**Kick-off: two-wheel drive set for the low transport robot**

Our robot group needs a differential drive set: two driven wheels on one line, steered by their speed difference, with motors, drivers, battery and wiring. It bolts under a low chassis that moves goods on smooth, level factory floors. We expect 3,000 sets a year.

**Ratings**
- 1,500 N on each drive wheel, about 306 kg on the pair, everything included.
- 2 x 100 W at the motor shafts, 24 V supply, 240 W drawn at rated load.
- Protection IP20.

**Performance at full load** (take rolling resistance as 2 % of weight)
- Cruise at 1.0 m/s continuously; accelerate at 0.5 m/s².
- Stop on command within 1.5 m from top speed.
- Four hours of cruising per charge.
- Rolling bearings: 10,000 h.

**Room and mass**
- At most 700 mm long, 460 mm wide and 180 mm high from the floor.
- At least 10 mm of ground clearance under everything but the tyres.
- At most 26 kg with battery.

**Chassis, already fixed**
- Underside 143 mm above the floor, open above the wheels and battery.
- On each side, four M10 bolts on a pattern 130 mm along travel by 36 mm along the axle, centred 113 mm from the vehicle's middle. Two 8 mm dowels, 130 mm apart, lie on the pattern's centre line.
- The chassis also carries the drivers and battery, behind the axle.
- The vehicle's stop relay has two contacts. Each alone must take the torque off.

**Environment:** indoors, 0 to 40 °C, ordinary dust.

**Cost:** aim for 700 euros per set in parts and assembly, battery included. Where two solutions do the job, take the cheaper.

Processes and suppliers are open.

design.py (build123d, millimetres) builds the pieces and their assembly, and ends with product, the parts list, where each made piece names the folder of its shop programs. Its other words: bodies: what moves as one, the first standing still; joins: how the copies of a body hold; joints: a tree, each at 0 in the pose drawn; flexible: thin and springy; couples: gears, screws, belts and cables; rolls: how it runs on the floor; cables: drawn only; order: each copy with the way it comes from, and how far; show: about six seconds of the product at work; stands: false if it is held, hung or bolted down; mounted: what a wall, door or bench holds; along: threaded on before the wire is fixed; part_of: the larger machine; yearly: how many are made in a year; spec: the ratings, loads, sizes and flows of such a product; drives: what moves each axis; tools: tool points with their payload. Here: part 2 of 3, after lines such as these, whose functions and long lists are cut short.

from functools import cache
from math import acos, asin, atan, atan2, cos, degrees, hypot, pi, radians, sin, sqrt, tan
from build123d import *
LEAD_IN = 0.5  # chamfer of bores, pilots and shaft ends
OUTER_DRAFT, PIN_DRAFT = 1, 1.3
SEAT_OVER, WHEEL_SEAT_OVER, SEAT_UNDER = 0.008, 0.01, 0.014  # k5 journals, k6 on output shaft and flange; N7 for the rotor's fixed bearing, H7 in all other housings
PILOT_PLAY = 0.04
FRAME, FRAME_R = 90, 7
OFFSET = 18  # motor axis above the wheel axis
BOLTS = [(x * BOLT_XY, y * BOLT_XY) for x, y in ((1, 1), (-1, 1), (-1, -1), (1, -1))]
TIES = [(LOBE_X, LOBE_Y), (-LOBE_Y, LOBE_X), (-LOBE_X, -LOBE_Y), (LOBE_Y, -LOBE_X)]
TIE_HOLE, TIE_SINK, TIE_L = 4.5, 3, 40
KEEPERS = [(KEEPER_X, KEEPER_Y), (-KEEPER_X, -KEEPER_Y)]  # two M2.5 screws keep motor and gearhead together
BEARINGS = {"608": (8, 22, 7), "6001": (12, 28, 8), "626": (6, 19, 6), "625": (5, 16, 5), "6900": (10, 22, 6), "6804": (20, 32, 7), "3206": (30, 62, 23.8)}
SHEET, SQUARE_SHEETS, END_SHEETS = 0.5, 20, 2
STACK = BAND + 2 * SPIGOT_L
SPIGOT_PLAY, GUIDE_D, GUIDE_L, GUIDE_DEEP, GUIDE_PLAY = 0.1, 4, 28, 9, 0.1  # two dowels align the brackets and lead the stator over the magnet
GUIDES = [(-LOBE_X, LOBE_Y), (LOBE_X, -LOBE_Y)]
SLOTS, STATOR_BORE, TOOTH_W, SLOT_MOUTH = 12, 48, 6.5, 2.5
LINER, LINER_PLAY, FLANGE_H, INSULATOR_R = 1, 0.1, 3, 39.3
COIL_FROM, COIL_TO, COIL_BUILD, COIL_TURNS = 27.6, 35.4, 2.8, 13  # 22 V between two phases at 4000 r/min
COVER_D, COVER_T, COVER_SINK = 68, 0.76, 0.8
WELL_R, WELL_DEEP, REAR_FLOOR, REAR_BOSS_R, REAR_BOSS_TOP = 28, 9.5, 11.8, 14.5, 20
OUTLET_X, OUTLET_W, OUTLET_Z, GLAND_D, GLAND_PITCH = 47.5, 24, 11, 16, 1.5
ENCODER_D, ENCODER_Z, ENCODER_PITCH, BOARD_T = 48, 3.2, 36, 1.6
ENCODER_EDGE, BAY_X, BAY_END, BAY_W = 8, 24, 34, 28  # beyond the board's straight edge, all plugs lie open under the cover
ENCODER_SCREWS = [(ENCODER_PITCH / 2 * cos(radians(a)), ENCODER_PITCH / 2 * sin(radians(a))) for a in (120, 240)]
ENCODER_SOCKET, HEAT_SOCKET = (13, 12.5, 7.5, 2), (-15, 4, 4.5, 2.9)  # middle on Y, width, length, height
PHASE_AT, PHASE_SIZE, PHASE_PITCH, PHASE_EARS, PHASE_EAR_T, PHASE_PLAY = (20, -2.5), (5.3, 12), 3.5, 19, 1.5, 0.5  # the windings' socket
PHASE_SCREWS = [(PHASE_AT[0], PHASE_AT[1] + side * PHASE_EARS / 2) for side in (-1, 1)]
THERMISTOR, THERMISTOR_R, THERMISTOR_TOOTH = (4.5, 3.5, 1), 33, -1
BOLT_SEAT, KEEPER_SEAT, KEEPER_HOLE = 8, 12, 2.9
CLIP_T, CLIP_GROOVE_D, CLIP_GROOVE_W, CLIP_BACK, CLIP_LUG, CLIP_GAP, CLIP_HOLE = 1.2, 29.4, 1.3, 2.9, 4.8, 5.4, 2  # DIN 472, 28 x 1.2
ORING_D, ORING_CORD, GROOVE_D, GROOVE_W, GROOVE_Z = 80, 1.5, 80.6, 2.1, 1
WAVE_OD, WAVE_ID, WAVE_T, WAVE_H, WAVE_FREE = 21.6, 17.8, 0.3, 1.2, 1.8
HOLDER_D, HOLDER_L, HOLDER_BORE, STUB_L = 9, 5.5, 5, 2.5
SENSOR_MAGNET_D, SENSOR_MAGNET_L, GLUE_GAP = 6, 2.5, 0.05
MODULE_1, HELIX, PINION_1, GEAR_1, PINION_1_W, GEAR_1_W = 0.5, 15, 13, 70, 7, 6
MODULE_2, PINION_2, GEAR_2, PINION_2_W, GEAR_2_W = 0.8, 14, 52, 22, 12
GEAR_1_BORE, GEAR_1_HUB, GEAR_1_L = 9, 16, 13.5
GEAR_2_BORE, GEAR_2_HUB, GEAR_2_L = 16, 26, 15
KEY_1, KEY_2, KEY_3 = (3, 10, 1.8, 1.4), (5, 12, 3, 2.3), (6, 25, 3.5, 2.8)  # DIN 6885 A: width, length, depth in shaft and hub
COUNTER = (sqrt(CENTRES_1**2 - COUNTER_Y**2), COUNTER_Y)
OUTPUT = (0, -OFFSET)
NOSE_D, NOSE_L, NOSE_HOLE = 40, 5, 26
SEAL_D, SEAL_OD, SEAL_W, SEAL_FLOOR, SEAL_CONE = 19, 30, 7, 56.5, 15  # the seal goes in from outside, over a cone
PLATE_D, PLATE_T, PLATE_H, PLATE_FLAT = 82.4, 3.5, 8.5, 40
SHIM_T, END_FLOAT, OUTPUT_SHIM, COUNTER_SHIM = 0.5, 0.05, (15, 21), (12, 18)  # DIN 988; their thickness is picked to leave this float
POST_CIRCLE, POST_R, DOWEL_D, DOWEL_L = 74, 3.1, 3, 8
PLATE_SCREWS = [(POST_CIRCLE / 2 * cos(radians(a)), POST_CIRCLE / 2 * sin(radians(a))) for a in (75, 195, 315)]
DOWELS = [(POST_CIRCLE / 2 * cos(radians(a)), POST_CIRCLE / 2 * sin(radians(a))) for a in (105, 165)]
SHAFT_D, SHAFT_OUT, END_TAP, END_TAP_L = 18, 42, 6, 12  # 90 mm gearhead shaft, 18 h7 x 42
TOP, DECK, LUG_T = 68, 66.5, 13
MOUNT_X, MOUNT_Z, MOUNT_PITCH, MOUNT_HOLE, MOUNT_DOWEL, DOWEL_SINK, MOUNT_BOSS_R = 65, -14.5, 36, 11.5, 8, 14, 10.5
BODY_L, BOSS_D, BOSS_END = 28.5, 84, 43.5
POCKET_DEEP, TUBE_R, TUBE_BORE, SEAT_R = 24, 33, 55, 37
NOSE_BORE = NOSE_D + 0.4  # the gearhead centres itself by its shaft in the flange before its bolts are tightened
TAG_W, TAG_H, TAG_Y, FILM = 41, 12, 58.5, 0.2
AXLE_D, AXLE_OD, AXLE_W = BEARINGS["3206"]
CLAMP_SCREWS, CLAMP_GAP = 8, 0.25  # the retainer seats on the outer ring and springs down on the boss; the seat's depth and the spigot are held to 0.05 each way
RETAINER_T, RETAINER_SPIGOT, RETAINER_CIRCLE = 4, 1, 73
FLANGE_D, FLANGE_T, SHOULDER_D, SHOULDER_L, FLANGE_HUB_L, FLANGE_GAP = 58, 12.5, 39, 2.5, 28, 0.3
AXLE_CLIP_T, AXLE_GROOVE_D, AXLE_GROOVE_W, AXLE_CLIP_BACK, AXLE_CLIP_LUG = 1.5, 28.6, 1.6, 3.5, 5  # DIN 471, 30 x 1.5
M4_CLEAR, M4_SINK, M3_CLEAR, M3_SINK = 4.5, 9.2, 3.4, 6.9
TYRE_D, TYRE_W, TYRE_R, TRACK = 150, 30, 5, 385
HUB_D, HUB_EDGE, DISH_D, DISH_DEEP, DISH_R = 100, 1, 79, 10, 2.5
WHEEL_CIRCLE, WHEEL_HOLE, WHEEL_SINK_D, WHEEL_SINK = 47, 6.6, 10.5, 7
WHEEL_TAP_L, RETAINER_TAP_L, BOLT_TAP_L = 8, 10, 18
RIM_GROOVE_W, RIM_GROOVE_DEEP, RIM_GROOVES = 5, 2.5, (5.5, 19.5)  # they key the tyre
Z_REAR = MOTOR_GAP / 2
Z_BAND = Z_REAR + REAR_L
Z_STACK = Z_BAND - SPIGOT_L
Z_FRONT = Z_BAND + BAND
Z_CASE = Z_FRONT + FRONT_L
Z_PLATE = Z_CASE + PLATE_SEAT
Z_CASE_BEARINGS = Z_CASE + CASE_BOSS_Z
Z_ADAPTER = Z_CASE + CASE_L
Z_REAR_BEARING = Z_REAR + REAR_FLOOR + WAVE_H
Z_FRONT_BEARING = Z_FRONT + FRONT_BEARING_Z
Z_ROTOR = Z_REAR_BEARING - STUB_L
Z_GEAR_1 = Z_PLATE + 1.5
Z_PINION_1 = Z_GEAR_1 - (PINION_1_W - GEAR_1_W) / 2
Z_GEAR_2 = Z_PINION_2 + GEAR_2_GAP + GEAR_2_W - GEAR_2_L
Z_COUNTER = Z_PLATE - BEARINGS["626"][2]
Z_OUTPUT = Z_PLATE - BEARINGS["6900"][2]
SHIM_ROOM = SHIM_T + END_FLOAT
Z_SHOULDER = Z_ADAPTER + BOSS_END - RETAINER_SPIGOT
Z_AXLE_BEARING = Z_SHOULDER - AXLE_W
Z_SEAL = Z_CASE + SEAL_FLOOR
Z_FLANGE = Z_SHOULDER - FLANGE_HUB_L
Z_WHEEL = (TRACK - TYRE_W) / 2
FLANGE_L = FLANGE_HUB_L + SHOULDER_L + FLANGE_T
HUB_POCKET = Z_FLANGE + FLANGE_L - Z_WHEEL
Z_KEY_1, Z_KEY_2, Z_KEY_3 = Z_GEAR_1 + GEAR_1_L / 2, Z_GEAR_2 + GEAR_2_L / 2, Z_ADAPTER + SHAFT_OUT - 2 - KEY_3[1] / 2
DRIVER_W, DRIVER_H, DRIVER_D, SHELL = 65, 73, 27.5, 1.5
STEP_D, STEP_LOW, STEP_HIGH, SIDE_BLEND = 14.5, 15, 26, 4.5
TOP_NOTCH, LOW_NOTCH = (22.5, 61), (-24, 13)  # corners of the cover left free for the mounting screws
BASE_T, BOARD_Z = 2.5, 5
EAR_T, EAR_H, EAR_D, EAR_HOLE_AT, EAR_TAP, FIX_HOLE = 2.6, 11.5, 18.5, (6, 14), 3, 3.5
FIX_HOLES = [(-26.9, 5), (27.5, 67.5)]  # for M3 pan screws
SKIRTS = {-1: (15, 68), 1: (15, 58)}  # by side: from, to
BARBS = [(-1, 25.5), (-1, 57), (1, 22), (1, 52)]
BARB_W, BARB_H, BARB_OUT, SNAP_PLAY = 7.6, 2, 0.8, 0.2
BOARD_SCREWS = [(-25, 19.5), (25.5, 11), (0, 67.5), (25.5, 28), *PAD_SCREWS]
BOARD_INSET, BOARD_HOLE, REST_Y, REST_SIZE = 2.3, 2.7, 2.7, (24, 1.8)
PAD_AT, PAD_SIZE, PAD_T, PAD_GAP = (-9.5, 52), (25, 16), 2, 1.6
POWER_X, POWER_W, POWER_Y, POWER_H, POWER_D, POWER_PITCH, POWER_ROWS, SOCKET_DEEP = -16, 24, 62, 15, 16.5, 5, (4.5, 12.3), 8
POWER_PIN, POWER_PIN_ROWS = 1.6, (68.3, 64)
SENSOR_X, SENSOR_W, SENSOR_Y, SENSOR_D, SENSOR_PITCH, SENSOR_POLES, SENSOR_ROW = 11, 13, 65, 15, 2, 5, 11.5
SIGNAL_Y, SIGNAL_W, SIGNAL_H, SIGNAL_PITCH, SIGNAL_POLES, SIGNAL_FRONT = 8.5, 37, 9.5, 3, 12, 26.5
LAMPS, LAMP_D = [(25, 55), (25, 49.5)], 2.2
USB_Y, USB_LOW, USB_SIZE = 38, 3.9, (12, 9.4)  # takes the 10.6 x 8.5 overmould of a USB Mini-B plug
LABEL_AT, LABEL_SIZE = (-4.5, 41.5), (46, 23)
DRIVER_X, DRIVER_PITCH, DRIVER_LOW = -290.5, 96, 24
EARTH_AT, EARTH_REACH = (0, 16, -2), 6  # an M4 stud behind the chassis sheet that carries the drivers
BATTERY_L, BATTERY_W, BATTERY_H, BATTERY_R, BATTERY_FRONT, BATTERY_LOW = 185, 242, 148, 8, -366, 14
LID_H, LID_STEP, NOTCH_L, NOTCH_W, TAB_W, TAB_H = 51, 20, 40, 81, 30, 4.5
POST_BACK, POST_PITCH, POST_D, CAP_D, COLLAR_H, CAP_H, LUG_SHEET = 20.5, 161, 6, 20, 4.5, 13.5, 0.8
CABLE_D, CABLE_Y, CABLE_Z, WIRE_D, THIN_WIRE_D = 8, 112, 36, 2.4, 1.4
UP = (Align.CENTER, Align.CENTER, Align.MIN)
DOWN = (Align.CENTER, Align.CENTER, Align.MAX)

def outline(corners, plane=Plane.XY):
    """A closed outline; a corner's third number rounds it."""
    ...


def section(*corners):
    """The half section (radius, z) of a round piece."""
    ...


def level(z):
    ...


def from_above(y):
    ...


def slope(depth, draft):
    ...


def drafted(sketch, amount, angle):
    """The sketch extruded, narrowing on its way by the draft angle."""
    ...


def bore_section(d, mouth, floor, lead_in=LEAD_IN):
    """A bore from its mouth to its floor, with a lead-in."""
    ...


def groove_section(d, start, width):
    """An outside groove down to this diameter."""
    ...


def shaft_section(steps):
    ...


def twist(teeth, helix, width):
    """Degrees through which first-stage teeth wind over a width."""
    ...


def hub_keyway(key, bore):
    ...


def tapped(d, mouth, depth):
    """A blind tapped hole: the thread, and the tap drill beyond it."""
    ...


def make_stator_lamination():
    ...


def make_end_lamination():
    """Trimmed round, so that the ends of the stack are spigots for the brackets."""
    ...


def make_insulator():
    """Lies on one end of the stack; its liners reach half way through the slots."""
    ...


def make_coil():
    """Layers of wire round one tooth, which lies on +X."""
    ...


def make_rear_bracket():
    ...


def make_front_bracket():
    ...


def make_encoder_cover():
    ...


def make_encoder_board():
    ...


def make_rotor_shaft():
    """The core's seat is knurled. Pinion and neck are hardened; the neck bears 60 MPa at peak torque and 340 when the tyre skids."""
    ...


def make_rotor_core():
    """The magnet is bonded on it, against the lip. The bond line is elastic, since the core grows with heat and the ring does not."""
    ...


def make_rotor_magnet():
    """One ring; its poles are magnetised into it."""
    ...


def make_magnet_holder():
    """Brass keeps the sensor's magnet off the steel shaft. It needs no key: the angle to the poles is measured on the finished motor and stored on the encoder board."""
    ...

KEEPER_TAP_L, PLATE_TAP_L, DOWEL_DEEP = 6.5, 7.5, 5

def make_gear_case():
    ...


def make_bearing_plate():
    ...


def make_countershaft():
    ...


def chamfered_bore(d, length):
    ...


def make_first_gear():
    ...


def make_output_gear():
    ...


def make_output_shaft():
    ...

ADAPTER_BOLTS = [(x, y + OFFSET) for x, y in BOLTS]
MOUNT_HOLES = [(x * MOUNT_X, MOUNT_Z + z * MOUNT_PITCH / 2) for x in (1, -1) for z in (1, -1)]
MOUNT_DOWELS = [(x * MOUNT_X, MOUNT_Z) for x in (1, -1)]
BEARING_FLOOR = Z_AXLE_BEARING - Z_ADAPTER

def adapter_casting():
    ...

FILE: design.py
def make_adapter_housing():
    with BuildPart() as housing:
        add(adapter_casting())
        split(bisect_by=from_above(TOP))
        split(bisect_by=level(BOSS_END), keep=Keep.BOTTOM)
        with BuildSketch():  # the gearhead's seat
            with Locations((0, OFFSET)):
                RectangleRounded(FRAME - 1, FRAME - 1, FRAME_R)
        extrude(amount=-1, mode=Mode.SUBTRACT)
        revolve(bore_section(NOSE_BORE, 0, NOSE_L + 1), axis=Axis.Z, mode=Mode.SUBTRACT)
        revolve(bore_section(AXLE_OD, BOSS_END, BEARING_FLOOR), axis=Axis.Z, mode=Mode.SUBTRACT)
        with Locations(*ADAPTER_BOLTS):
            add(tapped(8, 0, BOLT_TAP_L), mode=Mode.SUBTRACT)
        with PolarLocations(RETAINER_CIRCLE / 2, CLAMP_SCREWS):
            add(tapped(4, BOSS_END, -RETAINER_TAP_L), mode=Mode.SUBTRACT)
        with BuildSketch(from_above(TOP)):  # four M10 bolts on 130 x 36, two 8 H7 dowels
            with Locations(*MOUNT_HOLES):
                Circle(MOUNT_HOLE / 2)
            with Locations(*MOUNT_DOWELS):
                Circle(MOUNT_DOWEL / 2)
        extrude(amount=LUG_T, mode=Mode.SUBTRACT)
        with BuildSketch(from_above(TOP)):
            with Locations(*MOUNT_DOWELS):
                Circle(DOWEL_SINK / 2)
        extrude(amount=1, mode=Mode.SUBTRACT)
    return housing.part


def film(width, height, thickness):
    with BuildPart() as sheet:
        with BuildSketch():
            RectangleRounded(width, height, 1)
        extrude(amount=thickness)
    return sheet.part


def make_adapter_label():
    return film(TAG_W, TAG_H, FILM)


FLANGE_STEPS = [(AXLE_D + WHEEL_SEAT_OVER, FLANGE_HUB_L, LEAD_IN), (SHOULDER_D, FLANGE_HUB_L + SHOULDER_L), (FLANGE_D - PILOT_PLAY, FLANGE_L, LEAD_IN)]
FLANGE_BORE = SHAFT_D + 0.02


def make_output_flange():
    with BuildPart() as flange:
        revolve(shaft_section(FLANGE_STEPS), axis=Axis.Z)
        revolve(chamfered_bore(FLANGE_BORE, FLANGE_L), axis=Axis.Z, mode=Mode.SUBTRACT)
        extrude(hub_keyway(KEY_3, SHAFT_D), amount=FLANGE_L, mode=Mode.SUBTRACT)
        revolve(groove_section(AXLE_GROOVE_D, FLANGE_HUB_L - AXLE_W - AXLE_GROOVE_W, AXLE_GROOVE_W), axis=Axis.Z, mode=Mode.SUBTRACT)
        with PolarLocations(WHEEL_CIRCLE / 2, 6, 30):
            add(tapped(6, FLANGE_L, -WHEEL_TAP_L), mode=Mode.SUBTRACT)
    return flange.part


RETAINER_L = RETAINER_SPIGOT + RETAINER_T
RETAINER_STEPS = [(AXLE_OD - 2 * PILOT_PLAY, RETAINER_SPIGOT + CLAMP_GAP), (BOSS_D, RETAINER_L, LEAD_IN)]
RETAINER_BORE, RETAINER_LIP = FLANGE_D + 2 * FLANGE_GAP, SHOULDER_L - FLANGE_GAP - 0.2


def make_outer_retainer():
    """Its spigot clamps the outer ring; bore and lip are a labyrinth round the flange, ahead of the bearing's own seal."""
    with BuildPart() as ring:
        revolve(shaft_section(RETAINER_STEPS), axis=Axis.Z)
        Hole(TUBE_BORE / 2)
        revolve(bore_section(RETAINER_BORE, RETAINER_L, RETAINER_LIP), axis=Axis.Z, mode=Mode.SUBTRACT)
        with Locations((0, 0, RETAINER_L)):
            with PolarLocations(RETAINER_CIRCLE / 2, CLAMP_SCREWS):
                CounterSinkHole(M4_CLEAR / 2, M4_SINK / 2, RETAINER_L, 90)
    return ring.part


DISH_FLOOR = TYRE_W - DISH_DEEP


def make_hub():
    """The rim is grooved and knurled, and primed for the tyre."""
    with BuildPart() as hub:
        revolve(shaft_section([(HUB_D, TYRE_W, HUB_EDGE)]), axis=Axis.Z)
        for z in RIM_GROOVES:
            revolve(groove_section(HUB_D - 2 * RIM_GROOVE_DEEP, z, RIM_GROOVE_W), axis=Axis.Z, mode=Mode.SUBTRACT)
        revolve(section((0, DISH_FLOOR), (DISH_D / 2, DISH_FLOOR, DISH_R), (DISH_D / 2, TYRE_W - LEAD_IN), (DISH_D / 2 + LEAD_IN, TYRE_W), (0, TYRE_W)), axis=Axis.Z, mode=Mode.SUBTRACT)
        revolve(bore_section(FLANGE_D, 0, HUB_POCKET), axis=Axis.Z, mode=Mode.SUBTRACT)
        with Locations((0, 0, DISH_FLOOR)):
            with PolarLocations(WHEEL_CIRCLE / 2, 6, 30):
                CounterBoreHole(WHEEL_HOLE / 2, WHEEL_SINK_D / 2, WHEEL_SINK, DISH_FLOOR)
    return hub.part


def make_tyre():
    r = HUB_D / 2
    with BuildPart() as tyre:
        revolve(section((r, HUB_EDGE), (r + HUB_EDGE, 0), (TYRE_D / 2, 0, TYRE_R), (TYRE_D / 2, TYRE_W, TYRE_R), (r + HUB_EDGE, TYRE_W), (r, TYRE_W - HUB_EDGE)), axis=Axis.Z)
        for z in RIM_GROOVES:
            revolve(section((r - RIM_GROOVE_DEEP, z), (r, z), (r, z + RIM_GROOVE_W), (r - RIM_GROOVE_DEEP, z + RIM_GROOVE_W)), axis=Axis.Z)
    return tyre.part


# ======================================================================== driver
BOARD_TOP = BOARD_Z + BOARD_T
SKIRT_IN = DRIVER_W / 2 - SHELL
HEADERS = [(POWER_X, POWER_W, POWER_D), (SENSOR_X, SENSOR_W, SENSOR_D)]


def driver_plan(inset, r=2):
    """The cover's outline, or one that lies inside it."""
    x, top, low = DRIVER_W / 2 - inset, DRIVER_H - inset, inset
    (high_x, high_y), (low_x, low_y) = (TOP_NOTCH[0] - inset, TOP_NOTCH[1] - inset), (LOW_NOTCH[0] + inset, LOW_NOTCH[1] + inset)
    return [(-x, low_y, r), (low_x, low_y, 1), (low_x, low, r), (x, low, r), (x, high_y, r), (high_x, high_y, 1), (high_x, top, r), (-x, top, r)]


def cover_body(inset, edge):
    """The cover's outside, or with an inset its room."""
    rise = atan2(DRIVER_D - STEP_D, STEP_HIGH - STEP_LOW)
    shift = inset * tan(rise / 2)
    with BuildPart() as body:
        add(drafted(outline(driver_plan(inset, 3.2 - inset)), DRIVER_D, OUTER_DRAFT))
        extrude(outline([(-1, 0), (DRIVER_H + 1, 0), (DRIVER_H + 1, DRIVER_D - inset), (STEP_HIGH + shift, DRIVER_D - inset, 7 - inset), (STEP_LOW + shift, STEP_D - inset, 1 + inset), (-1, STEP_D - inset)], Plane.YZ),
                amount=DRIVER_W, both=True, mode=Mode.INTERSECT)
        if edge:
            fillet([e for e in body.edges() if e.bounding_box().min.Z > STEP_D - 1 and not (e.length > DRIVER_W / 2 and STEP_LOW - 2 < e.center().Y < STEP_HIGH + 6 and abs(e.center().X) < DRIVER_W / 4)], edge)
        left, front = inset - DRIVER_W / 2, DRIVER_D - inset  # the broad blend down the left side
        corner = [(left, 0), (left + slope(front, OUTER_DRAFT), front), (0, front), (0, front + 1), (left - 1, front + 1), (left - 1, 0)]
        corner[1] += (SIDE_BLEND - inset,)
        extrude(outline(corner, from_above(DRIVER_H / 2)), amount=DRIVER_H, both=True, mode=Mode.SUBTRACT)
    return body.part


def make_driver_cover():
    with BuildPart() as cover:
        add(cover_body(0, 0.9))
        add(cover_body(SHELL, 0), mode=Mode.SUBTRACT)
        with BuildSketch():  # the rim stands on the base; only two skirts reach past it
            Rectangle(2 * DRIVER_W, 3 * DRIVER_H)
            for side, (low, high) in SKIRTS.items():
                with Locations((side * DRIVER_W / 2, (low + high) / 2)):
                    Rectangle(2 * SHELL + 1, high - low - 2, mode=Mode.SUBTRACT)
        extrude(amount=BASE_T, mode=Mode.SUBTRACT)
        with Locations(*[(side * DRIVER_W / 2, y, BASE_T - SNAP_PLAY) for side, y in BARBS]):  # windows of the snaps
            Box(2 * SHELL + 2, BARB_W + 2 * SNAP_PLAY, BARB_H + 2 * SNAP_PLAY, align=UP, mode=Mode.SUBTRACT)
        with Locations((DRIVER_W / 2, USB_Y, USB_LOW)):
            Box(2 * SHELL + 2, *USB_SIZE, align=UP, mode=Mode.SUBTRACT)
        for x, wide, deep in HEADERS:
            half, top = wide / 2 + 0.25, BOARD_TOP + deep + 0.3
            extrude(outline([(x - half - slope(top, 1), 0), (x + half + slope(top, 1), 0), (x + half, top), (x - half, top)], from_above(DRIVER_H + 1)), amount=SHELL + 2, mode=Mode.SUBTRACT)
        with BuildSketch(level(STEP_D - SHELL - 0.5)):
            with Locations((0, SIGNAL_Y)):
                Rectangle(SIGNAL_W + 0.6, SIGNAL_H + 0.6)
            with Locations(BOARD_SCREWS[1]):
                Circle(1.75)
        extrude(amount=SHELL + 1, mode=Mode.SUBTRACT)
        with Locations(*[(x, y, DRIVER_D) for x, y in LAMPS]):
            Cylinder(LAMP_D / 2, SHELL, align=DOWN, mode=Mode.SUBTRACT)
    return cover.part


@cache
def driver_base_casting():
    half, edge = DRIVER_W / 2, SKIRT_IN - 0.2
    with BuildPart() as casting:
        with BuildSketch(level(BASE_T)):
            with Locations((0, DRIVER_H / 2)):
                RectangleRounded(DRIVER_W, DRIVER_H, 1)
            for side, (low, high) in SKIRTS.items():
                with Locations((side * half, (low + high) / 2)):
                    RectangleRounded(2 * (half - edge), high - low, 0.5, mode=Mode.SUBTRACT)
        extrude(amount=-BASE_T)
        with BuildSketch(level(BASE_T), mode=Mode.PRIVATE) as shape:  # under the MOSFETs
            with Locations(PAD_AT):
                RectangleRounded(PAD_SIZE[0] + 4, PAD_SIZE[1] + 1, 2)
        add(drafted(shape.sketch, BOARD_Z - PAD_GAP - BASE_T, 8))
        with BuildSketch(level(BASE_T), mode=Mode.PRIVATE) as shape:
            with Locations(*BOARD_SCREWS):
                Circle(2.9)
            with Locations((0, REST_Y)):  # backs the board's edge when the signal plug is pushed in
                Rectangle(*REST_SIZE)
        add(drafted(shape.sketch, BOARD_Z - BASE_T, 5))
        with BuildSketch(level(BASE_T), mode=Mode.PRIVATE) as shape:  # close the cover's slots behind the headers
            for x, wide, _ in HEADERS:
                with Locations((x, DRIVER_H - 1)):
                    Rectangle(wide, 1.8)
        add(drafted(shape.sketch, BOARD_TOP - BASE_T - 0.2, 4))
        for side, y in BARBS:
            barb = [(edge - 2, BASE_T), (edge + BARB_OUT, BASE_T), (edge + BARB_OUT, BASE_T + 0.6), (edge - 0.1, BASE_T + BARB_H), (edge - 1.8, BASE_T + BARB_H)]
            extrude(outline([(side * x, z) for x, z in barb], from_above(y)), amount=BARB_W / 2, both=True)
        with BuildSketch(level(BASE_T), mode=Mode.PRIVATE) as shape:  # ear for mounting on edge
            with Locations((-half + EAR_T / 2, 1 + (EAR_H - 1) / 2)):
                Rectangle(EAR_T, EAR_H - 1)
        add(drafted(shape.sketch, EAR_D - BASE_T, 1.2))
        fillet(casting.edges().group_by(Axis.Z)[-1].filter_by(Axis.X), 2.5)
    return casting.part


def make_driver_base():
    with BuildPart() as base:
        add(driver_base_casting())
        with Locations(*FIX_HOLES):
            Cylinder(FIX_HOLE / 2, BASE_T, align=UP, mode=Mode.SUBTRACT)
        with Locations(*BOARD_SCREWS):
            Hole(2.5 / 2)
        with BuildSketch(Plane.YZ.offset(-DRIVER_W / 2)):  # M3, for a screw from outside
            with Locations(EAR_HOLE_AT):
                Circle(EAR_TAP / 2)
        extrude(amount=EAR_T, mode=Mode.SUBTRACT)
    return base.part


def make_driver_board():
    with BuildPart() as board:
        with BuildSketch():
            add(outline(driver_plan(BOARD_INSET, 1)))
            with Locations(*BOARD_SCREWS):
                Circle(BOARD_HOLE / 2, mode=Mode.SUBTRACT)
            with Locations(*[(POWER_X, y) for y in POWER_PIN_ROWS]):
                with GridLocations(POWER_PITCH, 0, 3, 1):
                    Circle(POWER_PIN / 2, mode=Mode.SUBTRACT)
        extrude(amount=BOARD_T)
    return board.part


def make_thermal_pad():
    """Self-adhesive on the side of the base; the board squeezes it by a fifth."""
    return film(*PAD_SIZE, PAD_T)


def make_driver_label():
    return film(*LABEL_SIZE, FILM)


# ======================================================================== bought parts
def cap_screw(d, length, head_d, key, flutes=0):
    """ISO 4762."""
    with BuildPart() as screw:
        revolve(section((0, -length), (0.4 * d, -length), (d / 2, 0.1 * d - length), (d / 2, 0), (head_d / 2, 0), (head_d / 2, 0.9 * d), (head_d / 2 - 0.1 * d, d), (0, d)), axis=Axis.Z)
        with BuildSketch(level(d)):
            RegularPolygon(key / 2, 6, major_radius=False)
        extrude(amount=-0.55 * d, mode=Mode.SUBTRACT)
        if flutes:  # the knurl of the head
            with BuildSketch(level(d)):
                with PolarLocations(head_d / 2, flutes):
                    Rectangle(0.4, 0.4, rotation=45)
            extrude(amount=-0.8 * d, mode=Mode.SUBTRACT)
    return screw.part


def sunk_screw(d, length, key):
    """ISO 10642."""
    with BuildPart() as screw:
        revolve(section((0, -length), (0.4 * d, -length), (d / 2, 0.1 * d - length), (d / 2, -0.62 * d), (1.12 * d, 0), (0, 0)), axis=Axis.Z)
        with BuildSketch():
            RegularPolygon(key / 2, 6, major_radius=False)
        extrude(amount=-0.44 * d, mode=Mode.SUBTRACT)
    return screw.part


def pan_screw(d, length, head_d, head_h):
    """ISO 7045."""
    with BuildPart() as screw:
        revolve(section((0, -length), (0.4 * d, -length), (d / 2, 0.1 * d - length), (d / 2, 0), (head_d / 2, 0), (head_d / 2, head_h, 0.55 * head_h), (0, head_h)), axis=Axis.Z)
        with BuildSketch(level(head_h)):
            Rectangle(0.5 * head_d, 0.2 * d)
            Rectangle(0.2 * d, 0.5 * head_d)
        extrude(amount=-0.6 * head_h, mode=Mode.SUBTRACT)
    return screw.part


def ring(bore, outside, width, edge=0):
    with BuildPart() as part:
        Cylinder(outside / 2, width, align=UP)
        if edge:
            chamfer(part.edges().filter_by(GeomType.CIRCLE), edge)
        if bore:
            Hole(bore / 2)
    return part.part


def inner_ring(name):
    d, od, wide = BEARINGS[name]
    with BuildPart() as part:
        Cylinder((d + 0.32 * (od - d)) / 2, wide, align=UP)
        revolve(section((0, 0), (d / 2 + 0.3, 0), (d / 2, 0.3), (d / 2, wide - 0.3), (d / 2 + 0.3, wide), (0, wide)), axis=Axis.Z, mode=Mode.SUBTRACT)
    return part.part


def outer_ring(name):
    d, od, wide = BEARINGS[name]
    return ring(d + 0.32 * (od - d) + 0.4, od, wide, 0.3)


def make_lip_seal():
    """Its open side faces -Z, toward the grease."""
    r, o, w = SEAL_D / 2, SEAL_OD / 2, SEAL_W
    with BuildPart() as seal:
        revolve(section((o - 0.3, w), (o, w - 0.6), (o, 0.6), (o - 0.3, 0), (o - 1, 0), (o - 1, w - 1.6), (r + 1.7, w - 1.6), (r + 2, 0.6), (r + 1.1, 0.4), (r, 1.7), (r + 1, w - 1.6), (r + 1, w)), axis=Axis.Z)
    return seal.part


def make_o_ring():
    with BuildPart() as part:
        Torus((ORING_D + ORING_CORD) / 2, ORING_CORD / 2)
    return part.part


def make_circlip():
    """DIN 472, as it sits in its groove; the gap is at -Y."""
    outer = CLIP_GROOVE_D / 2
    reach, across = outer - CLIP_LUG + CLIP_HOLE, CLIP_GAP / 2 + CLIP_HOLE
    turn = asin(across / reach)
    with BuildPart() as clip:
        with BuildSketch() as flat:
            Circle(outer + CLIP_BACK)
            with Locations((0, -0.2 * CLIP_BACK)):
                Circle(outer - 0.8 * CLIP_BACK, mode=Mode.SUBTRACT)
            with Locations(Rot(0, 0, degrees(turn)) * Pos(-CLIP_GAP / 4, -outer)):
                Rectangle(2 * CLIP_HOLE + CLIP_GAP / 2, 2 * CLIP_LUG)
            mirror(about=Plane.YZ)
            Circle(outer, mode=Mode.INTERSECT)
            Rectangle(CLIP_GAP, 2 * outer, align=(Align.CENTER, Align.MAX), mode=Mode.SUBTRACT)
            fillet(flat.vertices(), 0.2 * CLIP_BACK)
            with Locations(*[(side * across, -reach * cos(turn)) for side in (-1, 1)]):
                Circle(CLIP_HOLE / 2, mode=Mode.SUBTRACT)
        extrude(amount=CLIP_T)
    return clip.part


def make_axle_circlip():
    """DIN 471, as it sits in its groove; the gap is at -Y."""
    inner = AXLE_GROOVE_D / 2
    lugs = [(side * 1.6 * CLIP_HOLE, CLIP_HOLE - inner - AXLE_CLIP_LUG) for side in (-1, 1)]
    with BuildPart() as clip:
        with BuildSketch():
            with Locations((0, 0.2 * AXLE_CLIP_BACK)):
                Circle(inner + 0.8 * AXLE_CLIP_BACK)
            with Locations(*lugs):
                Circle(CLIP_HOLE + 0.2)
                Circle(CLIP_HOLE / 2, mode=Mode.SUBTRACT)
            Circle(inner, mode=Mode.SUBTRACT)
            Rectangle(1.2 * CLIP_HOLE, 2 * inner, align=(Align.CENTER, Align.MAX), mode=Mode.SUBTRACT)
        extrude(amount=AXLE_CLIP_T)
    return clip.part


def make_wave_washer():
    """At its fitted height."""
    wave = (WAVE_H - WAVE_T) / 2
    rims = [Edge.make_spline([(d / 2 * cos(radians(a)), d / 2 * sin(radians(a)), wave + wave * cos(radians(3 * a))) for a in range(0, 360, 10)], periodic=True) for d in (WAVE_ID, WAVE_OD)]
    with BuildPart() as washer:
        extrude(Face.make_surface_from_curves(*rims), amount=WAVE_T, dir=(0, 0, 1))
    return washer.part


def parallel_key(key):
    """DIN 6885 A."""
    with BuildPart() as part:
        with BuildSketch():
            SlotOverall(key[1], key[0])
        extrude(amount=key[0])
        chamfer(part.faces().sort_by(Axis.Z)[0].edges() + part.faces().sort_by(Axis.Z)[-1].edges(), 0.3 if key[0] > 4 else 0.2)
    return part.part


GLAND_THREAD, GLAND_H, GLAND_RING, GLAND_FLATS, GLAND_HEX, GLAND_NECK, GLAND_SEAL, GLAND_CABLE = 7, 23, 1, 19, 5.5, 16.1, 13.2, 10


def gland_hexagon(z, height):
    with BuildPart() as hexagon:
        with Locations((0, 0, z)):
            Cylinder(0.578 * GLAND_FLATS, height, align=UP)
        chamfer(hexagon.faces().sort_by(Axis.Z)[-1].edges(), 0.05 * GLAND_FLATS)
        with BuildSketch(level(z)):
            RegularPolygon(GLAND_FLATS / 2, 6, major_radius=False)
        extrude(amount=height, mode=Mode.INTERSECT)
    return hexagon.part


def make_gland_body():
    r, top, end, bore = GLAND_D / 2, 0.66 * GLAND_H, -GLAND_THREAD, GLAND_CABLE / 2 + 0.4
    with BuildPart() as body:
        add(gland_hexagon(GLAND_RING, GLAND_HEX - GLAND_RING))
        revolve(section((0, end), (r - 0.7, end), (r, end + 0.7), (r, GLAND_RING + 0.5), (GLAND_NECK / 2, GLAND_RING + 0.5), (GLAND_NECK / 2, top), (0, top)), axis=Axis.Z)
        revolve(section((0, end), (bore, end), (bore, GLAND_HEX), (GLAND_SEAL / 2, GLAND_HEX), (GLAND_SEAL / 2, top), (0, top)), axis=Axis.Z, mode=Mode.SUBTRACT)
    return body.part


def make_gland_seal():
    """The sleeve on the cable, and the ring under the hexagon."""
    r, outer = GLAND_CABLE / 2, GLAND_SEAL / 2 - 0.05
    with BuildPart() as seal:
        revolve(section((r, GLAND_HEX), (outer, GLAND_HEX), (outer, 0.7 * GLAND_H), (r + 0.6, 0.93 * GLAND_H), (r, 0.93 * GLAND_H)), axis=Axis.Z)
        add(ring(GLAND_D + 0.2, GLAND_FLATS, GLAND_RING))
    return seal.part


def make_gland_nut():
    low, mouth, r, neck = GLAND_HEX + 1, GLAND_CABLE / 2 + 0.7, 0.48 * GLAND_FLATS, GLAND_NECK / 2 + 0.05
    with BuildPart() as nut:
        add(gland_hexagon(low, 0.64 * GLAND_H - low))
        with BuildSketch(Plane.XZ):
            with BuildLine():
                Polyline((0, low), (r, low), (r, 0.7 * GLAND_H))
                RadiusArc((r, 0.7 * GLAND_H), (mouth + 0.5, GLAND_H), -0.42 * GLAND_FLATS)
                Polyline((mouth + 0.5, GLAND_H), (0, GLAND_H), (0, low))
            make_face()
        revolve(axis=Axis.Z)
        revolve(section((0, low), (neck, low), (neck, 0.67 * GLAND_H), (GLAND_SEAL / 2, 0.7 * GLAND_H + 0.1), (mouth, 0.93 * GLAND_H), (mouth, GLAND_H), (0, GLAND_H)), axis=Axis.Z, mode=Mode.SUBTRACT)
    return nut.part


PLUG_W, PLUG_T, PLUG_H = 23, 7.4, 8
NOSE_W, NOSE_T, PLUG_GRIP = 19, 5.6, 0.04
SMALL_PLUG_W, SMALL_PLUG_T, SMALL_PLUG_H, SMALL_SOCKET = 12, 6, 4.5, 5
FLAT_PLUG_L, FLAT_NOSE_L = 3.5, 3
PHASE_SOCKET_H, PHASE_PLUG_H, PHASE_NOSE = 7, 6, (3.8, 10.5, 4.5)


def make_power_header():
    """Two three-pole sockets, one above the other; they open toward +Y."""
    with BuildPart() as header:
        Box(POWER_W, POWER_H, POWER_D, align=(Align.CENTER, Align.MIN, Align.MIN))
        with Locations(*[(0, POWER_H, z) for z in POWER_ROWS]):
            Box(NOSE_W, 2 * SOCKET_DEEP, NOSE_T, mode=Mode.SUBTRACT)
        with Locations(*[(x, POWER_H, z + NOSE_T / 2) for x, z in zip((-POWER_PITCH, POWER_PITCH), POWER_ROWS)]):  # keys: neither plug fits the other socket
            Box(1.2, 2 * SOCKET_DEEP, 1.6, mode=Mode.SUBTRACT)
    return header.part


def power_plug(key_x):
    with BuildPart() as plug:
        Box(PLUG_W, PLUG_H, PLUG_T, align=(Align.CENTER, Align.MIN, Align.CENTER))
        chamfer(plug.edges().group_by(Axis.Y)[-1], 0.6)
        Box(NOSE_W + PLUG_GRIP, SOCKET_DEEP, NOSE_T, align=(Align.CENTER, Align.MAX, Align.CENTER))
        with Locations((key_x, 0, NOSE_T / 2)):
            Box(1, SOCKET_DEEP, 1.4, align=(Align.CENTER, Align.MAX, Align.CENTER))
        with Locations((-PLUG_W / 2, PLUG_H, 0), (PLUG_W / 2, PLUG_H, 0)):  # latches
            Box(6, 2 * PLUG_H - 3, 3, mode=Mode.SUBTRACT)
        with BuildSketch(from_above(PLUG_H)):
            with GridLocations(POWER_PITCH, 0, 3, 1):
                Circle(WIRE_D / 2 + 0.3)
        extrude(amount=5, mode=Mode.SUBTRACT)
    return plug.part


def make_sensor_header():
    with BuildPart() as header:
        Box(SENSOR_W, DRIVER_H - SENSOR_Y, SENSOR_D, align=(Align.CENTER, Align.MIN, Align.MIN))
        with Locations((0, DRIVER_H - SENSOR_Y, SENSOR_ROW)):
            Box(SMALL_PLUG_W - 1, 2 * SMALL_SOCKET, SMALL_PLUG_T - 2, mode=Mode.SUBTRACT)
    return header.part


def make_sensor_plug():
    with BuildPart() as plug:
        Box(SMALL_PLUG_W + 2, SMALL_PLUG_H, SMALL_PLUG_T, align=(Align.CENTER, Align.MIN, Align.CENTER))
        Box(SMALL_PLUG_W - 1 + PLUG_GRIP, SMALL_SOCKET, SMALL_PLUG_T - 2, align=(Align.CENTER, Align.MAX, Align.CENTER))
        with Locations((0, SMALL_PLUG_H, SMALL_PLUG_T / 2)):  # latch
            Box(5, 1.5, 2, align=(Align.CENTER, Align.MAX, Align.MIN))
        with BuildSketch(from_above(SMALL_PLUG_H)):
            with GridLocations(SENSOR_PITCH, 0, SENSOR_POLES, 1):
                Circle(THIN_WIRE_D / 2 + 0.2)
        extrude(amount=3, mode=Mode.SUBTRACT)
    return plug.part


def flat_socket(_, wide, long, high):
    """Lies on the board; its mouth is at the origin and faces +X."""
    with BuildPart() as socket:
        Box(long, wide, high, align=(Align.MAX, Align.CENTER, Align.MIN))
        with Locations((0, 0, 0.6 * high)):
            Box(2 * FLAT_NOSE_L, wide - 1.5, 0.5 * high, mode=Mode.SUBTRACT)
    return socket.part


def flat_plug(_, wide, long, high):
    with BuildPart() as plug:
        Box(FLAT_PLUG_L, wide, high, align=(Align.MIN, Align.CENTER, Align.MIN))
        with Locations((0, 0, 0.6 * high)):
            Box(2 * FLAT_NOSE_L, wide - 1.5 + PLUG_GRIP, 0.5 * high)
    return plug.part


def phase_nose(grip):
    """One corner is cut off, as a key."""
    x, y = (PHASE_NOSE[0] + grip) / 2, PHASE_NOSE[1] / 2
    return outline([(-x, -y), (x, -y), (x, y - 1.5), (x - 1.5, y), (-x, y)])


def make_winding_socket():
    with BuildPart() as socket:
        with BuildSketch():
            SlotCenterToCenter(PHASE_EARS, PHASE_SIZE[0], rotation=90)
            with GridLocations(0, PHASE_EARS, 1, 2):
                Circle(BOARD_HOLE / 2, mode=Mode.SUBTRACT)
        extrude(amount=PHASE_EAR_T)
        Box(*PHASE_SIZE, PHASE_SOCKET_H, align=UP)
        extrude(phase_nose(0), amount=PHASE_NOSE[2], mode=Mode.SUBTRACT)
    return socket.part


def make_winding_plug():
    """Its cores leave toward +X."""
    with BuildPart() as plug:
        Box(*PHASE_SIZE, PHASE_PLUG_H, align=DOWN)
        extrude(phase_nose(PLUG_GRIP), amount=PHASE_NOSE[2])
        with BuildSketch(Plane.YZ):
            with Locations((0, -PHASE_PLUG_H / 2)):
                with GridLocations(PHASE_PITCH, 0, 3, 1):
                    Circle(WIRE_D / 2 + 0.2)
        extrude(amount=PHASE_SIZE[0], mode=Mode.SUBTRACT)
    return plug.part


def make_thermistor():
    return film(*THERMISTOR)


SIGNAL_HEADER_D, LEVER_H, LEVER_D, ENTRY_ROW = STEP_D + 0.5 - BOARD_TOP, 2.6, 3, 1.05


def make_signal_header():
    with BuildPart() as header:
        Box(SIGNAL_W, SIGNAL_H, SIGNAL_HEADER_D, align=UP)
        with Locations((0, 0, SIGNAL_HEADER_D)):
            Box(SIGNAL_W - 2, SIGNAL_H - 3, 10, mode=Mode.SUBTRACT)
    return header.part


SIGNAL_PLUG_D = SIGNAL_FRONT - BOARD_TOP - SIGNAL_HEADER_D


def make_signal_plug():
    with BuildPart() as plug:
        Box(SIGNAL_W, SIGNAL_H, SIGNAL_PLUG_D, align=UP)
        Box(SIGNAL_W - 2 + PLUG_GRIP, SIGNAL_H - 3, 5, align=DOWN)
        with Locations((0, 0, SIGNAL_PLUG_D)):
            with GridLocations(0, SIGNAL_H - LEVER_H, 1, 2):
                Box(SIGNAL_POLES * SIGNAL_PITCH, LEVER_H, LEVER_D, align=DOWN, mode=Mode.SUBTRACT)
            with GridLocations(SIGNAL_PITCH, 2 * ENTRY_ROW, SIGNAL_POLES, 2):
                Cylinder(0.8, 4, align=DOWN, mode=Mode.SUBTRACT)
    return plug.part


def make_signal_levers():
    """One row of the plug's push levers."""
    with BuildPart() as levers:
        Box(SIGNAL_POLES * SIGNAL_PITCH, LEVER_H, 1, align=UP)
        with GridLocations(SIGNAL_PITCH, 0, SIGNAL_POLES, 1):
            Box(SIGNAL_PITCH - 0.6, LEVER_H, LEVER_D + 0.5, align=UP)
    return levers.part


def make_link():
    """Bridges two poles of the signal plug."""
    with BuildPart() as link:
        with BuildSketch(Plane.YZ):
            RectangleRounded(2 * ENTRY_ROW + 2, 11, 1.9)
            split(bisect_by=Plane.XZ, keep=Keep.BOTTOM)
        extrude(amount=1.1, both=True)
        with GridLocations(0, 2 * ENTRY_ROW, 1, 2):
            Cylinder(0.8 + PLUG_GRIP / 2, 4, align=DOWN)
    return link.part


LIGHT_PIPE_L, LIGHT_PIPE_GRIP = DRIVER_D - BOARD_TOP - 1.4, 0.08


def make_light_pipe():
    """Crush ribs under its head grip the cover's wall."""
    r, land = LAMP_D / 2, (LAMP_D + LIGHT_PIPE_GRIP) / 2
    with BuildPart() as pipe:
        revolve(section((0, 0.4), (r + 0.2, 0.4), (r + 0.2, 0), (land, 0), (land, -SHELL), (r - 0.1, -2 * SHELL), (r - 0.1, -LIGHT_PIPE_L), (0, -LIGHT_PIPE_L)), axis=Axis.Z)
    return pipe.part


def ring_terminal(hole, ring_d, reach, barrel_d, barrel_l):
    """The wire leaves along +X."""
    with BuildPart() as terminal:
        with BuildSketch():
            Circle(ring_d / 2)
            Rectangle(reach + 1, barrel_d / 2, align=(Align.MIN, Align.CENTER))
            Circle(hole / 2, mode=Mode.SUBTRACT)
        extrude(amount=LUG_SHEET)
        with BuildSketch(Plane.YZ.offset(reach)):
            with Locations((0, barrel_d / 2)):
                SlotOverall(barrel_d + WIRE_D, barrel_d)
                SlotOverall(barrel_d + WIRE_D - 1, barrel_d - 1, mode=Mode.SUBTRACT)
        extrude(amount=barrel_l)
    return terminal.part


BARREL_D, BARREL_L = 3.6, 5
POSTS = [(BATTERY_L / 2 - POST_BACK, side * POST_PITCH / 2) for side in (-1, 1)]


def make_battery_case():
    with BuildPart() as case:
        with BuildSketch():
            RectangleRounded(BATTERY_L, BATTERY_W, BATTERY_R)
        extrude(amount=BATTERY_H - LID_H)
        with Locations(*[(0, side * BATTERY_W / 2, BATTERY_H - LID_H) for side in (-1, 1)]):
            Box(TAB_W, 4, TAB_H, align=DOWN, mode=Mode.SUBTRACT)
    return case.part

def make_battery_lid():
    x, y = BATTERY_L / 2, BATTERY_W / 2
    upper = [(-x, y, BATTERY_R), (x - NOTCH_L, y, 4), (x - NOTCH_L, y - NOTCH_W, 3), (x, y - NOTCH_W, 4)]
    with BuildPart() as lid:
        with BuildSketch():
            RectangleRounded(BATTERY_L, BATTERY_W, BATTERY_R)
        extrude(amount=LID_STEP)
        fillet(lid.edges().group_by(Axis.Z)[-1], 2)
        extrude(outline([*upper, *[(c[0], -c[1], c[2]) for c in reversed(upper)]]), amount=LID_H)
        fillet(lid.edges().group_by(Axis.Z)[-1], 2)
        with Locations((0, y - 1, 0), (0, 1 - y, 0)):
            Box(TAB_W, 2, TAB_H, align=DOWN)
    return lid.part


POST_L = 9


def make_battery_post():
    with BuildPart() as post:
        Cylinder(CAP_D / 2, COLLAR_H, align=UP)
        Cylinder(POST_D / 2, COLLAR_H + POST_L, align=UP)
    return post.part


def make_terminal_cap():
    with BuildPart() as cap:
        Cylinder(CAP_D / 2, CAP_H, align=UP)
        fillet(cap.edges().group_by(Axis.Z)[-1], 2)
        Cylinder(POST_D / 2, POST_L + 1, align=UP, mode=Mode.SUBTRACT)
    return cap.part


# ======================================================================== places
AXLE_Z = TYRE_D / 2
SIDES = {"left": 1, "right": -1}  # the vehicle travels toward +x
UNITS = [Plane((0, 0, AXLE_Z + OFFSET), x_dir=(-s, 0, 0), z_dir=(0, s, 0)).location for s in SIDES.values()]
MOTORS = [UNITS[0], UNITS[1] * Rot(0, 0, 180)]  # both cable outlets face the battery
AXLES = [unit * Pos(*OUTPUT) for unit in UNITS]
DRIVERS = [Plane((DRIVER_X, s * DRIVER_PITCH / 2, DRIVER_LOW), x_dir=(0, 1, 0), z_dir=(1, 0, 0)).location for s in SIDES.values()]
BATTERY = Pos(BATTERY_FRONT - BATTERY_L / 2, 0, BATTERY_LOW)
TERMINALS = [BATTERY * Pos(x, y, BATTERY_H - LID_H + LID_STEP) for x, y in POSTS]  # plus, minus
FLIP, ALONG_X = Rot(0, 180, 0), Rot(0, 90, 0)


def meshed(at, teeth, mate_at, mate_teeth, mate_turn):
    """The turn at which a gear's teeth lie in its mate's gaps."""
    toward = degrees(atan2(at[1] - mate_at[1], at[0] - mate_at[0]))
    return toward + 180 + (180 - mate_teeth * (mate_turn - toward)) % 360 / teeth


WHEEL_TURN = 90  # keys up
COUNTER_TURN = meshed(COUNTER, PINION_2, OUTPUT, GEAR_2, WHEEL_TURN)
ROTOR_TURN = meshed((0, 0), PINION_1, COUNTER, GEAR_1, COUNTER_TURN) - twist(PINION_1, HELIX, Z_GEAR_1 - Z_PINION_1)
WHEELS = [axle * Rot(0, 0, WHEEL_TURN) for axle in AXLES]
COUNTERS = [unit * Pos(*COUNTER) * Rot(0, 0, COUNTER_TURN) for unit in UNITS]
ROTORS = [unit * Rot(0, 0, ROTOR_TURN) for unit in UNITS]
GLANDS = [motor * Pos(OUTLET_X, 0, Z_REAR + OUTLET_Z) * ALONG_X * Rot(0, 0, 30) for motor in MOTORS]
EARTH_LUG = DRIVERS[0] * Pos(*EARTH_AT) * FLIP


def circle(d, count, start=0):
    return [(d / 2 * cos(radians(start + 360 * k / count)), d / 2 * sin(radians(start + 360 * k / count))) for k in range(count)]


def placed(piece, frames, z=0, points=((0, 0),), turn=Location()):
    """Copies of a piece at these points of each frame, left before right."""
    return [frame * Pos(x, y, z) * turn * piece for frame in frames for x, y in points]


def around(piece, frames, z, count):
    return [frame * Pos(0, 0, z) * Rot(0, 0, 360 * k / count) * piece for frame in frames for k in range(count)]


END_SHEET_Z = [z + k * SHEET for z in (Z_STACK, Z_FRONT) for k in range(END_SHEETS)]
INSULATOR_PLACES = [Pos(0, 0, Z_STACK) * FLIP, Pos(0, 0, Z_STACK + STACK)]
COIL_END = STACK / 2 + LINER + COIL_BUILD
Z_COIL_BACK, Z_SOCKETS, Z_PHASE = Z_STACK + STACK / 2 - COIL_END, Z_REAR + ENCODER_Z + BOARD_T, Z_REAR + WELL_DEEP - PHASE_EAR_T
THERMISTORS = [motor * Rot(0, 0, THERMISTOR_TOOTH * 360 / SLOTS) * Pos(THERMISTOR_R, 0, Z_COIL_BACK - THERMISTOR[2]) for motor in MOTORS]
LINK_POLES = [(SIGNAL_PITCH * (k - (SIGNAL_POLES - 1) / 2), SIGNAL_Y) for k in range(3)]

if __name__ == "__main__":
    sheet, end_sheet, insulator = make_stator_lamination(), make_end_lamination(), make_insulator()
    m2_5x6, post, cap = pan_screw(2.5, 6, 5, 2.1), make_battery_post(), make_terminal_cap()
    lug = ring_terminal(POST_D + 0.4, 12, CAP_D / 2 + 0.3, BARREL_D, BARREL_L)
    assembly = Compound(children=[
        *placed(make_adapter_housing(), AXLES, Z_ADAPTER),  # Adapter housing
        *placed(make_adapter_label(), AXLES, Z_ADAPTER + BODY_L, [(0, TAG_Y)]),  # Adapter label
        *placed(outer_ring("3206"), AXLES, Z_AXLE_BEARING),  # Bearing 3206 outer ring
        *placed(inner_ring("3206"), AXLES, Z_AXLE_BEARING),  # Bearing 3206 inner ring
        *placed(make_outer_retainer(), AXLES, Z_SHOULDER),  # Outer retainer
        *placed(sunk_screw(4, 12, 2.5), AXLES, Z_SHOULDER + RETAINER_L - (M4_SINK - 8.96) / 2, circle(RETAINER_CIRCLE, CLAMP_SCREWS)),  # Outer retainer screw
        *placed(make_output_flange(), WHEELS, Z_FLANGE),  # Output flange
        *placed(make_axle_circlip(), WHEELS, Z_AXLE_BEARING - AXLE_CLIP_T),  # Axle circlip
        *placed(make_hub(), WHEELS, Z_WHEEL),  # Hub
        *placed(make_tyre(), WHEELS, Z_WHEEL),  # Tyre
        *placed(cap_screw(6, 12, 10, 5), WHEELS, Z_WHEEL + DISH_FLOOR - WHEEL_SINK, circle(WHEEL_CIRCLE, 6, 30)),  # Wheel screw
        *placed(make_gear_case(), UNITS, Z_CASE),  # Gear case
        *placed(make_bearing_plate(), UNITS, Z_PLATE),  # Bearing plate
        *placed(sunk_screw(3, 10, 2), UNITS, Z_PLATE - PLATE_T + (M3_SINK - 6.72) / 2, PLATE_SCREWS, FLIP),  # Plate screw
        *placed(ring(0, DOWEL_D, DOWEL_L, 0.3), UNITS, Z_PLATE + DOWEL_DEEP - DOWEL_L, DOWELS),  # Dowel
        *placed(make_output_shaft(), WHEELS, Z_OUTPUT),  # Output shaft
        *placed(make_output_gear(), WHEELS, Z_GEAR_2),  # Output gear
        *placed(parallel_key(KEY_2), WHEELS, Z_KEY_2, [(GEAR_2_BORE / 2 - KEY_2[2], 0)], ALONG_X),  # Output gear key
        *placed(parallel_key(KEY_3), WHEELS, Z_KEY_3, [(SHAFT_D / 2 - KEY_3[2], 0)], ALONG_X),  # Flange key
        *placed(make_lip_seal(), AXLES, Z_SEAL),  # Lip seal
        *placed(outer_ring("6804"), AXLES, Z_CASE_BEARINGS),  # Bearing 6804 outer ring
        *placed(inner_ring("6804"), AXLES, Z_CASE_BEARINGS),  # Bearing 6804 inner ring
        *placed(outer_ring("6900"), AXLES, Z_OUTPUT),  # Bearing 6900 outer ring
        *placed(inner_ring("6900"), AXLES, Z_OUTPUT),  # Bearing 6900 inner ring
        *placed(ring(*OUTPUT_SHIM, SHIM_T), AXLES, Z_OUTPUT - SHIM_ROOM),  # Output shim
        *placed(ring(*COUNTER_SHIM, SHIM_T), COUNTERS, Z_COUNTER - SHIM_ROOM),  # Countershaft shim
        *placed(make_countershaft(), COUNTERS, Z_COUNTER),  # Countershaft
        *placed(make_first_gear(), COUNTERS, Z_GEAR_1),  # First gear
        *placed(parallel_key(KEY_1), COUNTERS, Z_KEY_1, [(GEAR_1_BORE / 2 - KEY_1[2], 0)], ALONG_X),  # First gear key
        *placed(outer_ring("625"), COUNTERS, Z_CASE_BEARINGS),  # Bearing 625 outer ring
        *placed(inner_ring("625"), COUNTERS, Z_CASE_BEARINGS),  # Bearing 625 inner ring
        *placed(outer_ring("626"), COUNTERS, Z_COUNTER),  # Bearing 626 outer ring
        *placed(inner_ring("626"), COUNTERS, Z_COUNTER),  # Bearing 626 inner ring
        *placed(cap_screw(8, 85, 13, 6, 30), UNITS, Z_FRONT + BOLT_SEAT, BOLTS, FLIP),  # Corner bolt
        *placed(cap_screw(2.5, 12, 4.5, 2), UNITS, Z_FRONT + KEEPER_SEAT, KEEPERS, FLIP),  # Keeper screw
        *placed(make_front_bracket(), MOTORS, Z_FRONT),  # Front bracket
        *placed(ring(0, GUIDE_D, GUIDE_L, 0.4), MOTORS, Z_FRONT + GUIDE_DEEP - GUIDE_L, GUIDES),  # Stator dowel
        *placed(make_o_ring(), MOTORS, Z_CASE + GROOVE_Z + GROOVE_W / 2),  # O-ring
        *placed(make_rear_bracket(), MOTORS, Z_REAR),  # Rear bracket
        *placed(pan_screw(4, TIE_L, 8, 3.1), MOTORS, Z_REAR + TIE_SINK, TIES, FLIP),  # Tie screw
        *[motor * Pos(0, 0, Z_BAND + k * SHEET) * sheet for motor in MOTORS for k in range(SQUARE_SHEETS)],  # Stator lamination
        *[motor * Pos(0, 0, z) * end_sheet for motor in MOTORS for z in END_SHEET_Z],  # End lamination
        *[motor * place * insulator for motor in MOTORS for place in INSULATOR_PLACES],  # Insulator
        *around(make_coil(), MOTORS, Z_STACK + STACK / 2, SLOTS),  # Coil
        *placed(make_thermistor(), THERMISTORS),  # Winding thermistor
        *placed(make_rotor_shaft(), ROTORS, Z_ROTOR),  # Rotor shaft
        *placed(make_rotor_core(), ROTORS, Z_STACK),  # Rotor core
        *placed(make_rotor_magnet(), ROTORS, Z_STACK),  # Rotor magnet
        *placed(outer_ring("6001"), ROTORS, Z_FRONT_BEARING),  # Bearing 6001 outer ring
        *placed(inner_ring("6001"), ROTORS, Z_FRONT_BEARING),  # Bearing 6001 inner ring
        *placed(make_circlip(), MOTORS, Z_FRONT_BEARING - CLIP_T),  # Circlip
        *placed(outer_ring("608"), ROTORS, Z_REAR_BEARING),  # Bearing 608 outer ring
        *placed(inner_ring("608"), ROTORS, Z_REAR_BEARING),  # Bearing 608 inner ring
        *placed(make_wave_washer(), MOTORS, Z_REAR + REAR_FLOOR),  # Wave washer
        *placed(make_magnet_holder(), ROTORS, Z_REAR_BEARING - HOLDER_L),  # Magnet holder
        *placed(ring(0, SENSOR_MAGNET_D, SENSOR_MAGNET_L, 0.2), ROTORS, Z_REAR_BEARING - HOLDER_L),  # Sensor magnet
        *placed(make_encoder_board(), MOTORS, Z_REAR + ENCODER_Z),  # Encoder board
        *placed(flat_socket(*ENCODER_SOCKET), MOTORS, Z_SOCKETS, [(ENCODER_EDGE, ENCODER_SOCKET[0])]),  # Encoder socket
        *placed(flat_plug(*ENCODER_SOCKET), MOTORS, Z_SOCKETS, [(ENCODER_EDGE, ENCODER_SOCKET[0])]),  # Encoder plug
        *placed(flat_socket(*HEAT_SOCKET), MOTORS, Z_SOCKETS, [(ENCODER_EDGE, HEAT_SOCKET[0])]),  # Thermistor socket
        *placed(flat_plug(*HEAT_SOCKET), MOTORS, Z_SOCKETS, [(ENCODER_EDGE, HEAT_SOCKET[0])]),  # Thermistor plug
        *placed(m2_5x6, MOTORS, Z_REAR + ENCODER_Z, ENCODER_SCREWS, FLIP),  # Encoder screw
        *placed(make_winding_socket(), MOTORS, Z_PHASE, [PHASE_AT]),  # Winding socket
        *placed(m2_5x6, MOTORS, Z_PHASE, PHASE_SCREWS, FLIP),  # Socket screw
        *placed(make_winding_plug(), MOTORS, Z_PHASE, [PHASE_AT]),  # Winding plug
        *placed(make_encoder_cover(), MOTORS, Z_REAR + COVER_SINK - COVER_T),  # Encoder cover
        *placed(make_gland_body(), GLANDS),  # Cable gland body
        *placed(make_gland_seal(), GLANDS),  # Cable gland seal
        *placed(make_gland_nut(), GLANDS),  # Cable gland nut
        *placed(make_driver_base(), DRIVERS),  # Driver base
        *placed(make_thermal_pad(), DRIVERS, BOARD_Z - PAD_GAP, [PAD_AT]),  # Thermal pad
        *placed(make_driver_board(), DRIVERS, BOARD_Z),  # Driver board
        *placed(m2_5x6, DRIVERS, BOARD_TOP, BOARD_SCREWS),  # Board screw
        *placed(make_driver_cover(), DRIVERS),  # Driver cover
        *placed(make_driver_label(), DRIVERS, DRIVER_D, [LABEL_AT]),  # Driver label
        *placed(make_light_pipe(), DRIVERS, DRIVER_D, LAMPS),  # Light pipe
        *placed(make_power_header(), DRIVERS, BOARD_TOP, [(POWER_X, POWER_Y)]),  # Power header
        *placed(power_plug(-POWER_PITCH), DRIVERS, BOARD_TOP + POWER_ROWS[0], [(POWER_X, POWER_Y + POWER_H)]),  # Supply plug
        *placed(power_plug(POWER_PITCH), DRIVERS, BOARD_TOP + POWER_ROWS[1], [(POWER_X, POWER_Y + POWER_H)]),  # Motor plug
        *placed(make_sensor_header(), DRIVERS, BOARD_TOP, [(SENSOR_X, SENSOR_Y)]),  # Sensor header
        *placed(make_sensor_plug(), DRIVERS, BOARD_TOP + SENSOR_ROW, [(SENSOR_X, DRIVER_H)]),  # Sensor plug
        *placed(make_signal_header(), DRIVERS, BOARD_TOP, [(0, SIGNAL_Y)]),  # Signal header
        *placed(make_signal_plug(), DRIVERS, BOARD_TOP + SIGNAL_HEADER_D, [(0, SIGNAL_Y)]),  # Signal plug
        *placed(make_signal_levers(), DRIVERS, SIGNAL_FRONT - LEVER_D, [(0, SIGNAL_Y + k * (SIGNAL_H - LEVER_H) / 2) for k in (-1, 1)]),  # Signal levers
        *placed(make_link(), DRIVERS, SIGNAL_FRONT, LINK_POLES),  # Torque-off link
        EARTH_LUG * ring_terminal(4.3, 8, EARTH_REACH, BARREL_D, BARREL_L),  # Earth terminal-1
        BATTERY * make_battery_case(),  # Battery case-1
        BATTERY * Pos(0, 0, BATTERY_H - LID_H) * make_battery_lid(),  # Battery lid-1
        TERMINALS[0] * post,  # Plus post-1
        TERMINALS[1] * post,  # Minus post-1
        TERMINALS[0] * Pos(0, 0, COLLAR_H) * lug,  # Plus terminal-1
        TERMINALS[1] * Pos(0, 0, COLLAR_H) * lug,  # Minus terminal-1
        TERMINALS[0] * Pos(0, 0, COLLAR_H + LUG_SHEET) * cap,  # Plus cap-1
        TERMINALS[1] * Pos(0, 0, COLLAR_H + LUG_SHEET) * cap,  # Minus cap-1
    ])


# ======================================================================== wiring
def point(frame, x, y, z):
    return (frame * Pos(x, y, z)).position


def cable(d, finish, bend, *corners):
    """Straight from corner to corner, each rounded."""
    spots = [Vector(c) for c in corners]
    through = [(spots[0], spots[1] - spots[0])]
    for a, b, c in zip(spots, spots[1:], spots[2:]):
        before, after = (b - a).normalized(), (c - b).normalized()
        reach = bend * tan(radians(before.get_angle(after)) / 2)
        through += [(b - before * reach, before), (b + after * reach, after)]
    through.append((spots[-1], spots[-1] - spots[-2]))
    kept = [step for k, step in enumerate(through) if not k or (step[0] - through[k - 1][0]).length > 0.3]
    return {"d": d, "finish": finish, "through": [["frame", [round(v, 2) for v in at], [round(v, 3) for v in way.normalized()]] for at, way in kept]}


def coil_link(motor, r, z, first, last):
    """Magnet wire that lies on the coils' ends, from one coil to another."""
    turns = [2 * pi * k / SLOTS for k in range(first, last + 1)]
    through = [(point(motor, r * cos(a), r * sin(a), z), point(motor, -sin(a), cos(a), 0) - motor.position) for a in turns]
    return {"d": 1, "finish": "copper", "through": [["frame", [round(v, 2) for v in at], [round(v, 3) for v in way]] for at, way in through]}


PHASES = ["white plastic", "#d9a0d4 plastic", "#2f8fdf plastic"]
SIGNALS = ["#9a5a28 plastic", "#d8c4e0 plastic", "black plastic", "grey plastic", "#e8ccd4 plastic"]  # 3.3 V, 0 V, the screen's drain, A, B
WIRE_BEND, CABLE_BEND = 3 * WIRE_D, 3 * CABLE_D
PLUG_FLOOR = POWER_Y + POWER_H + PLUG_H - 5
RISER = (-4, 68, -8)  # where the motor cable's jacket ends behind each driver
ARCH_Y, RED_Y, BLACK_Y, GREEN_Y = 97, 102, 99, 95  # heights of the wires over a driver's foot
RED_X, BLACK_X, GREEN_Z, GREEN_DROP = -355, -350, -13, 23
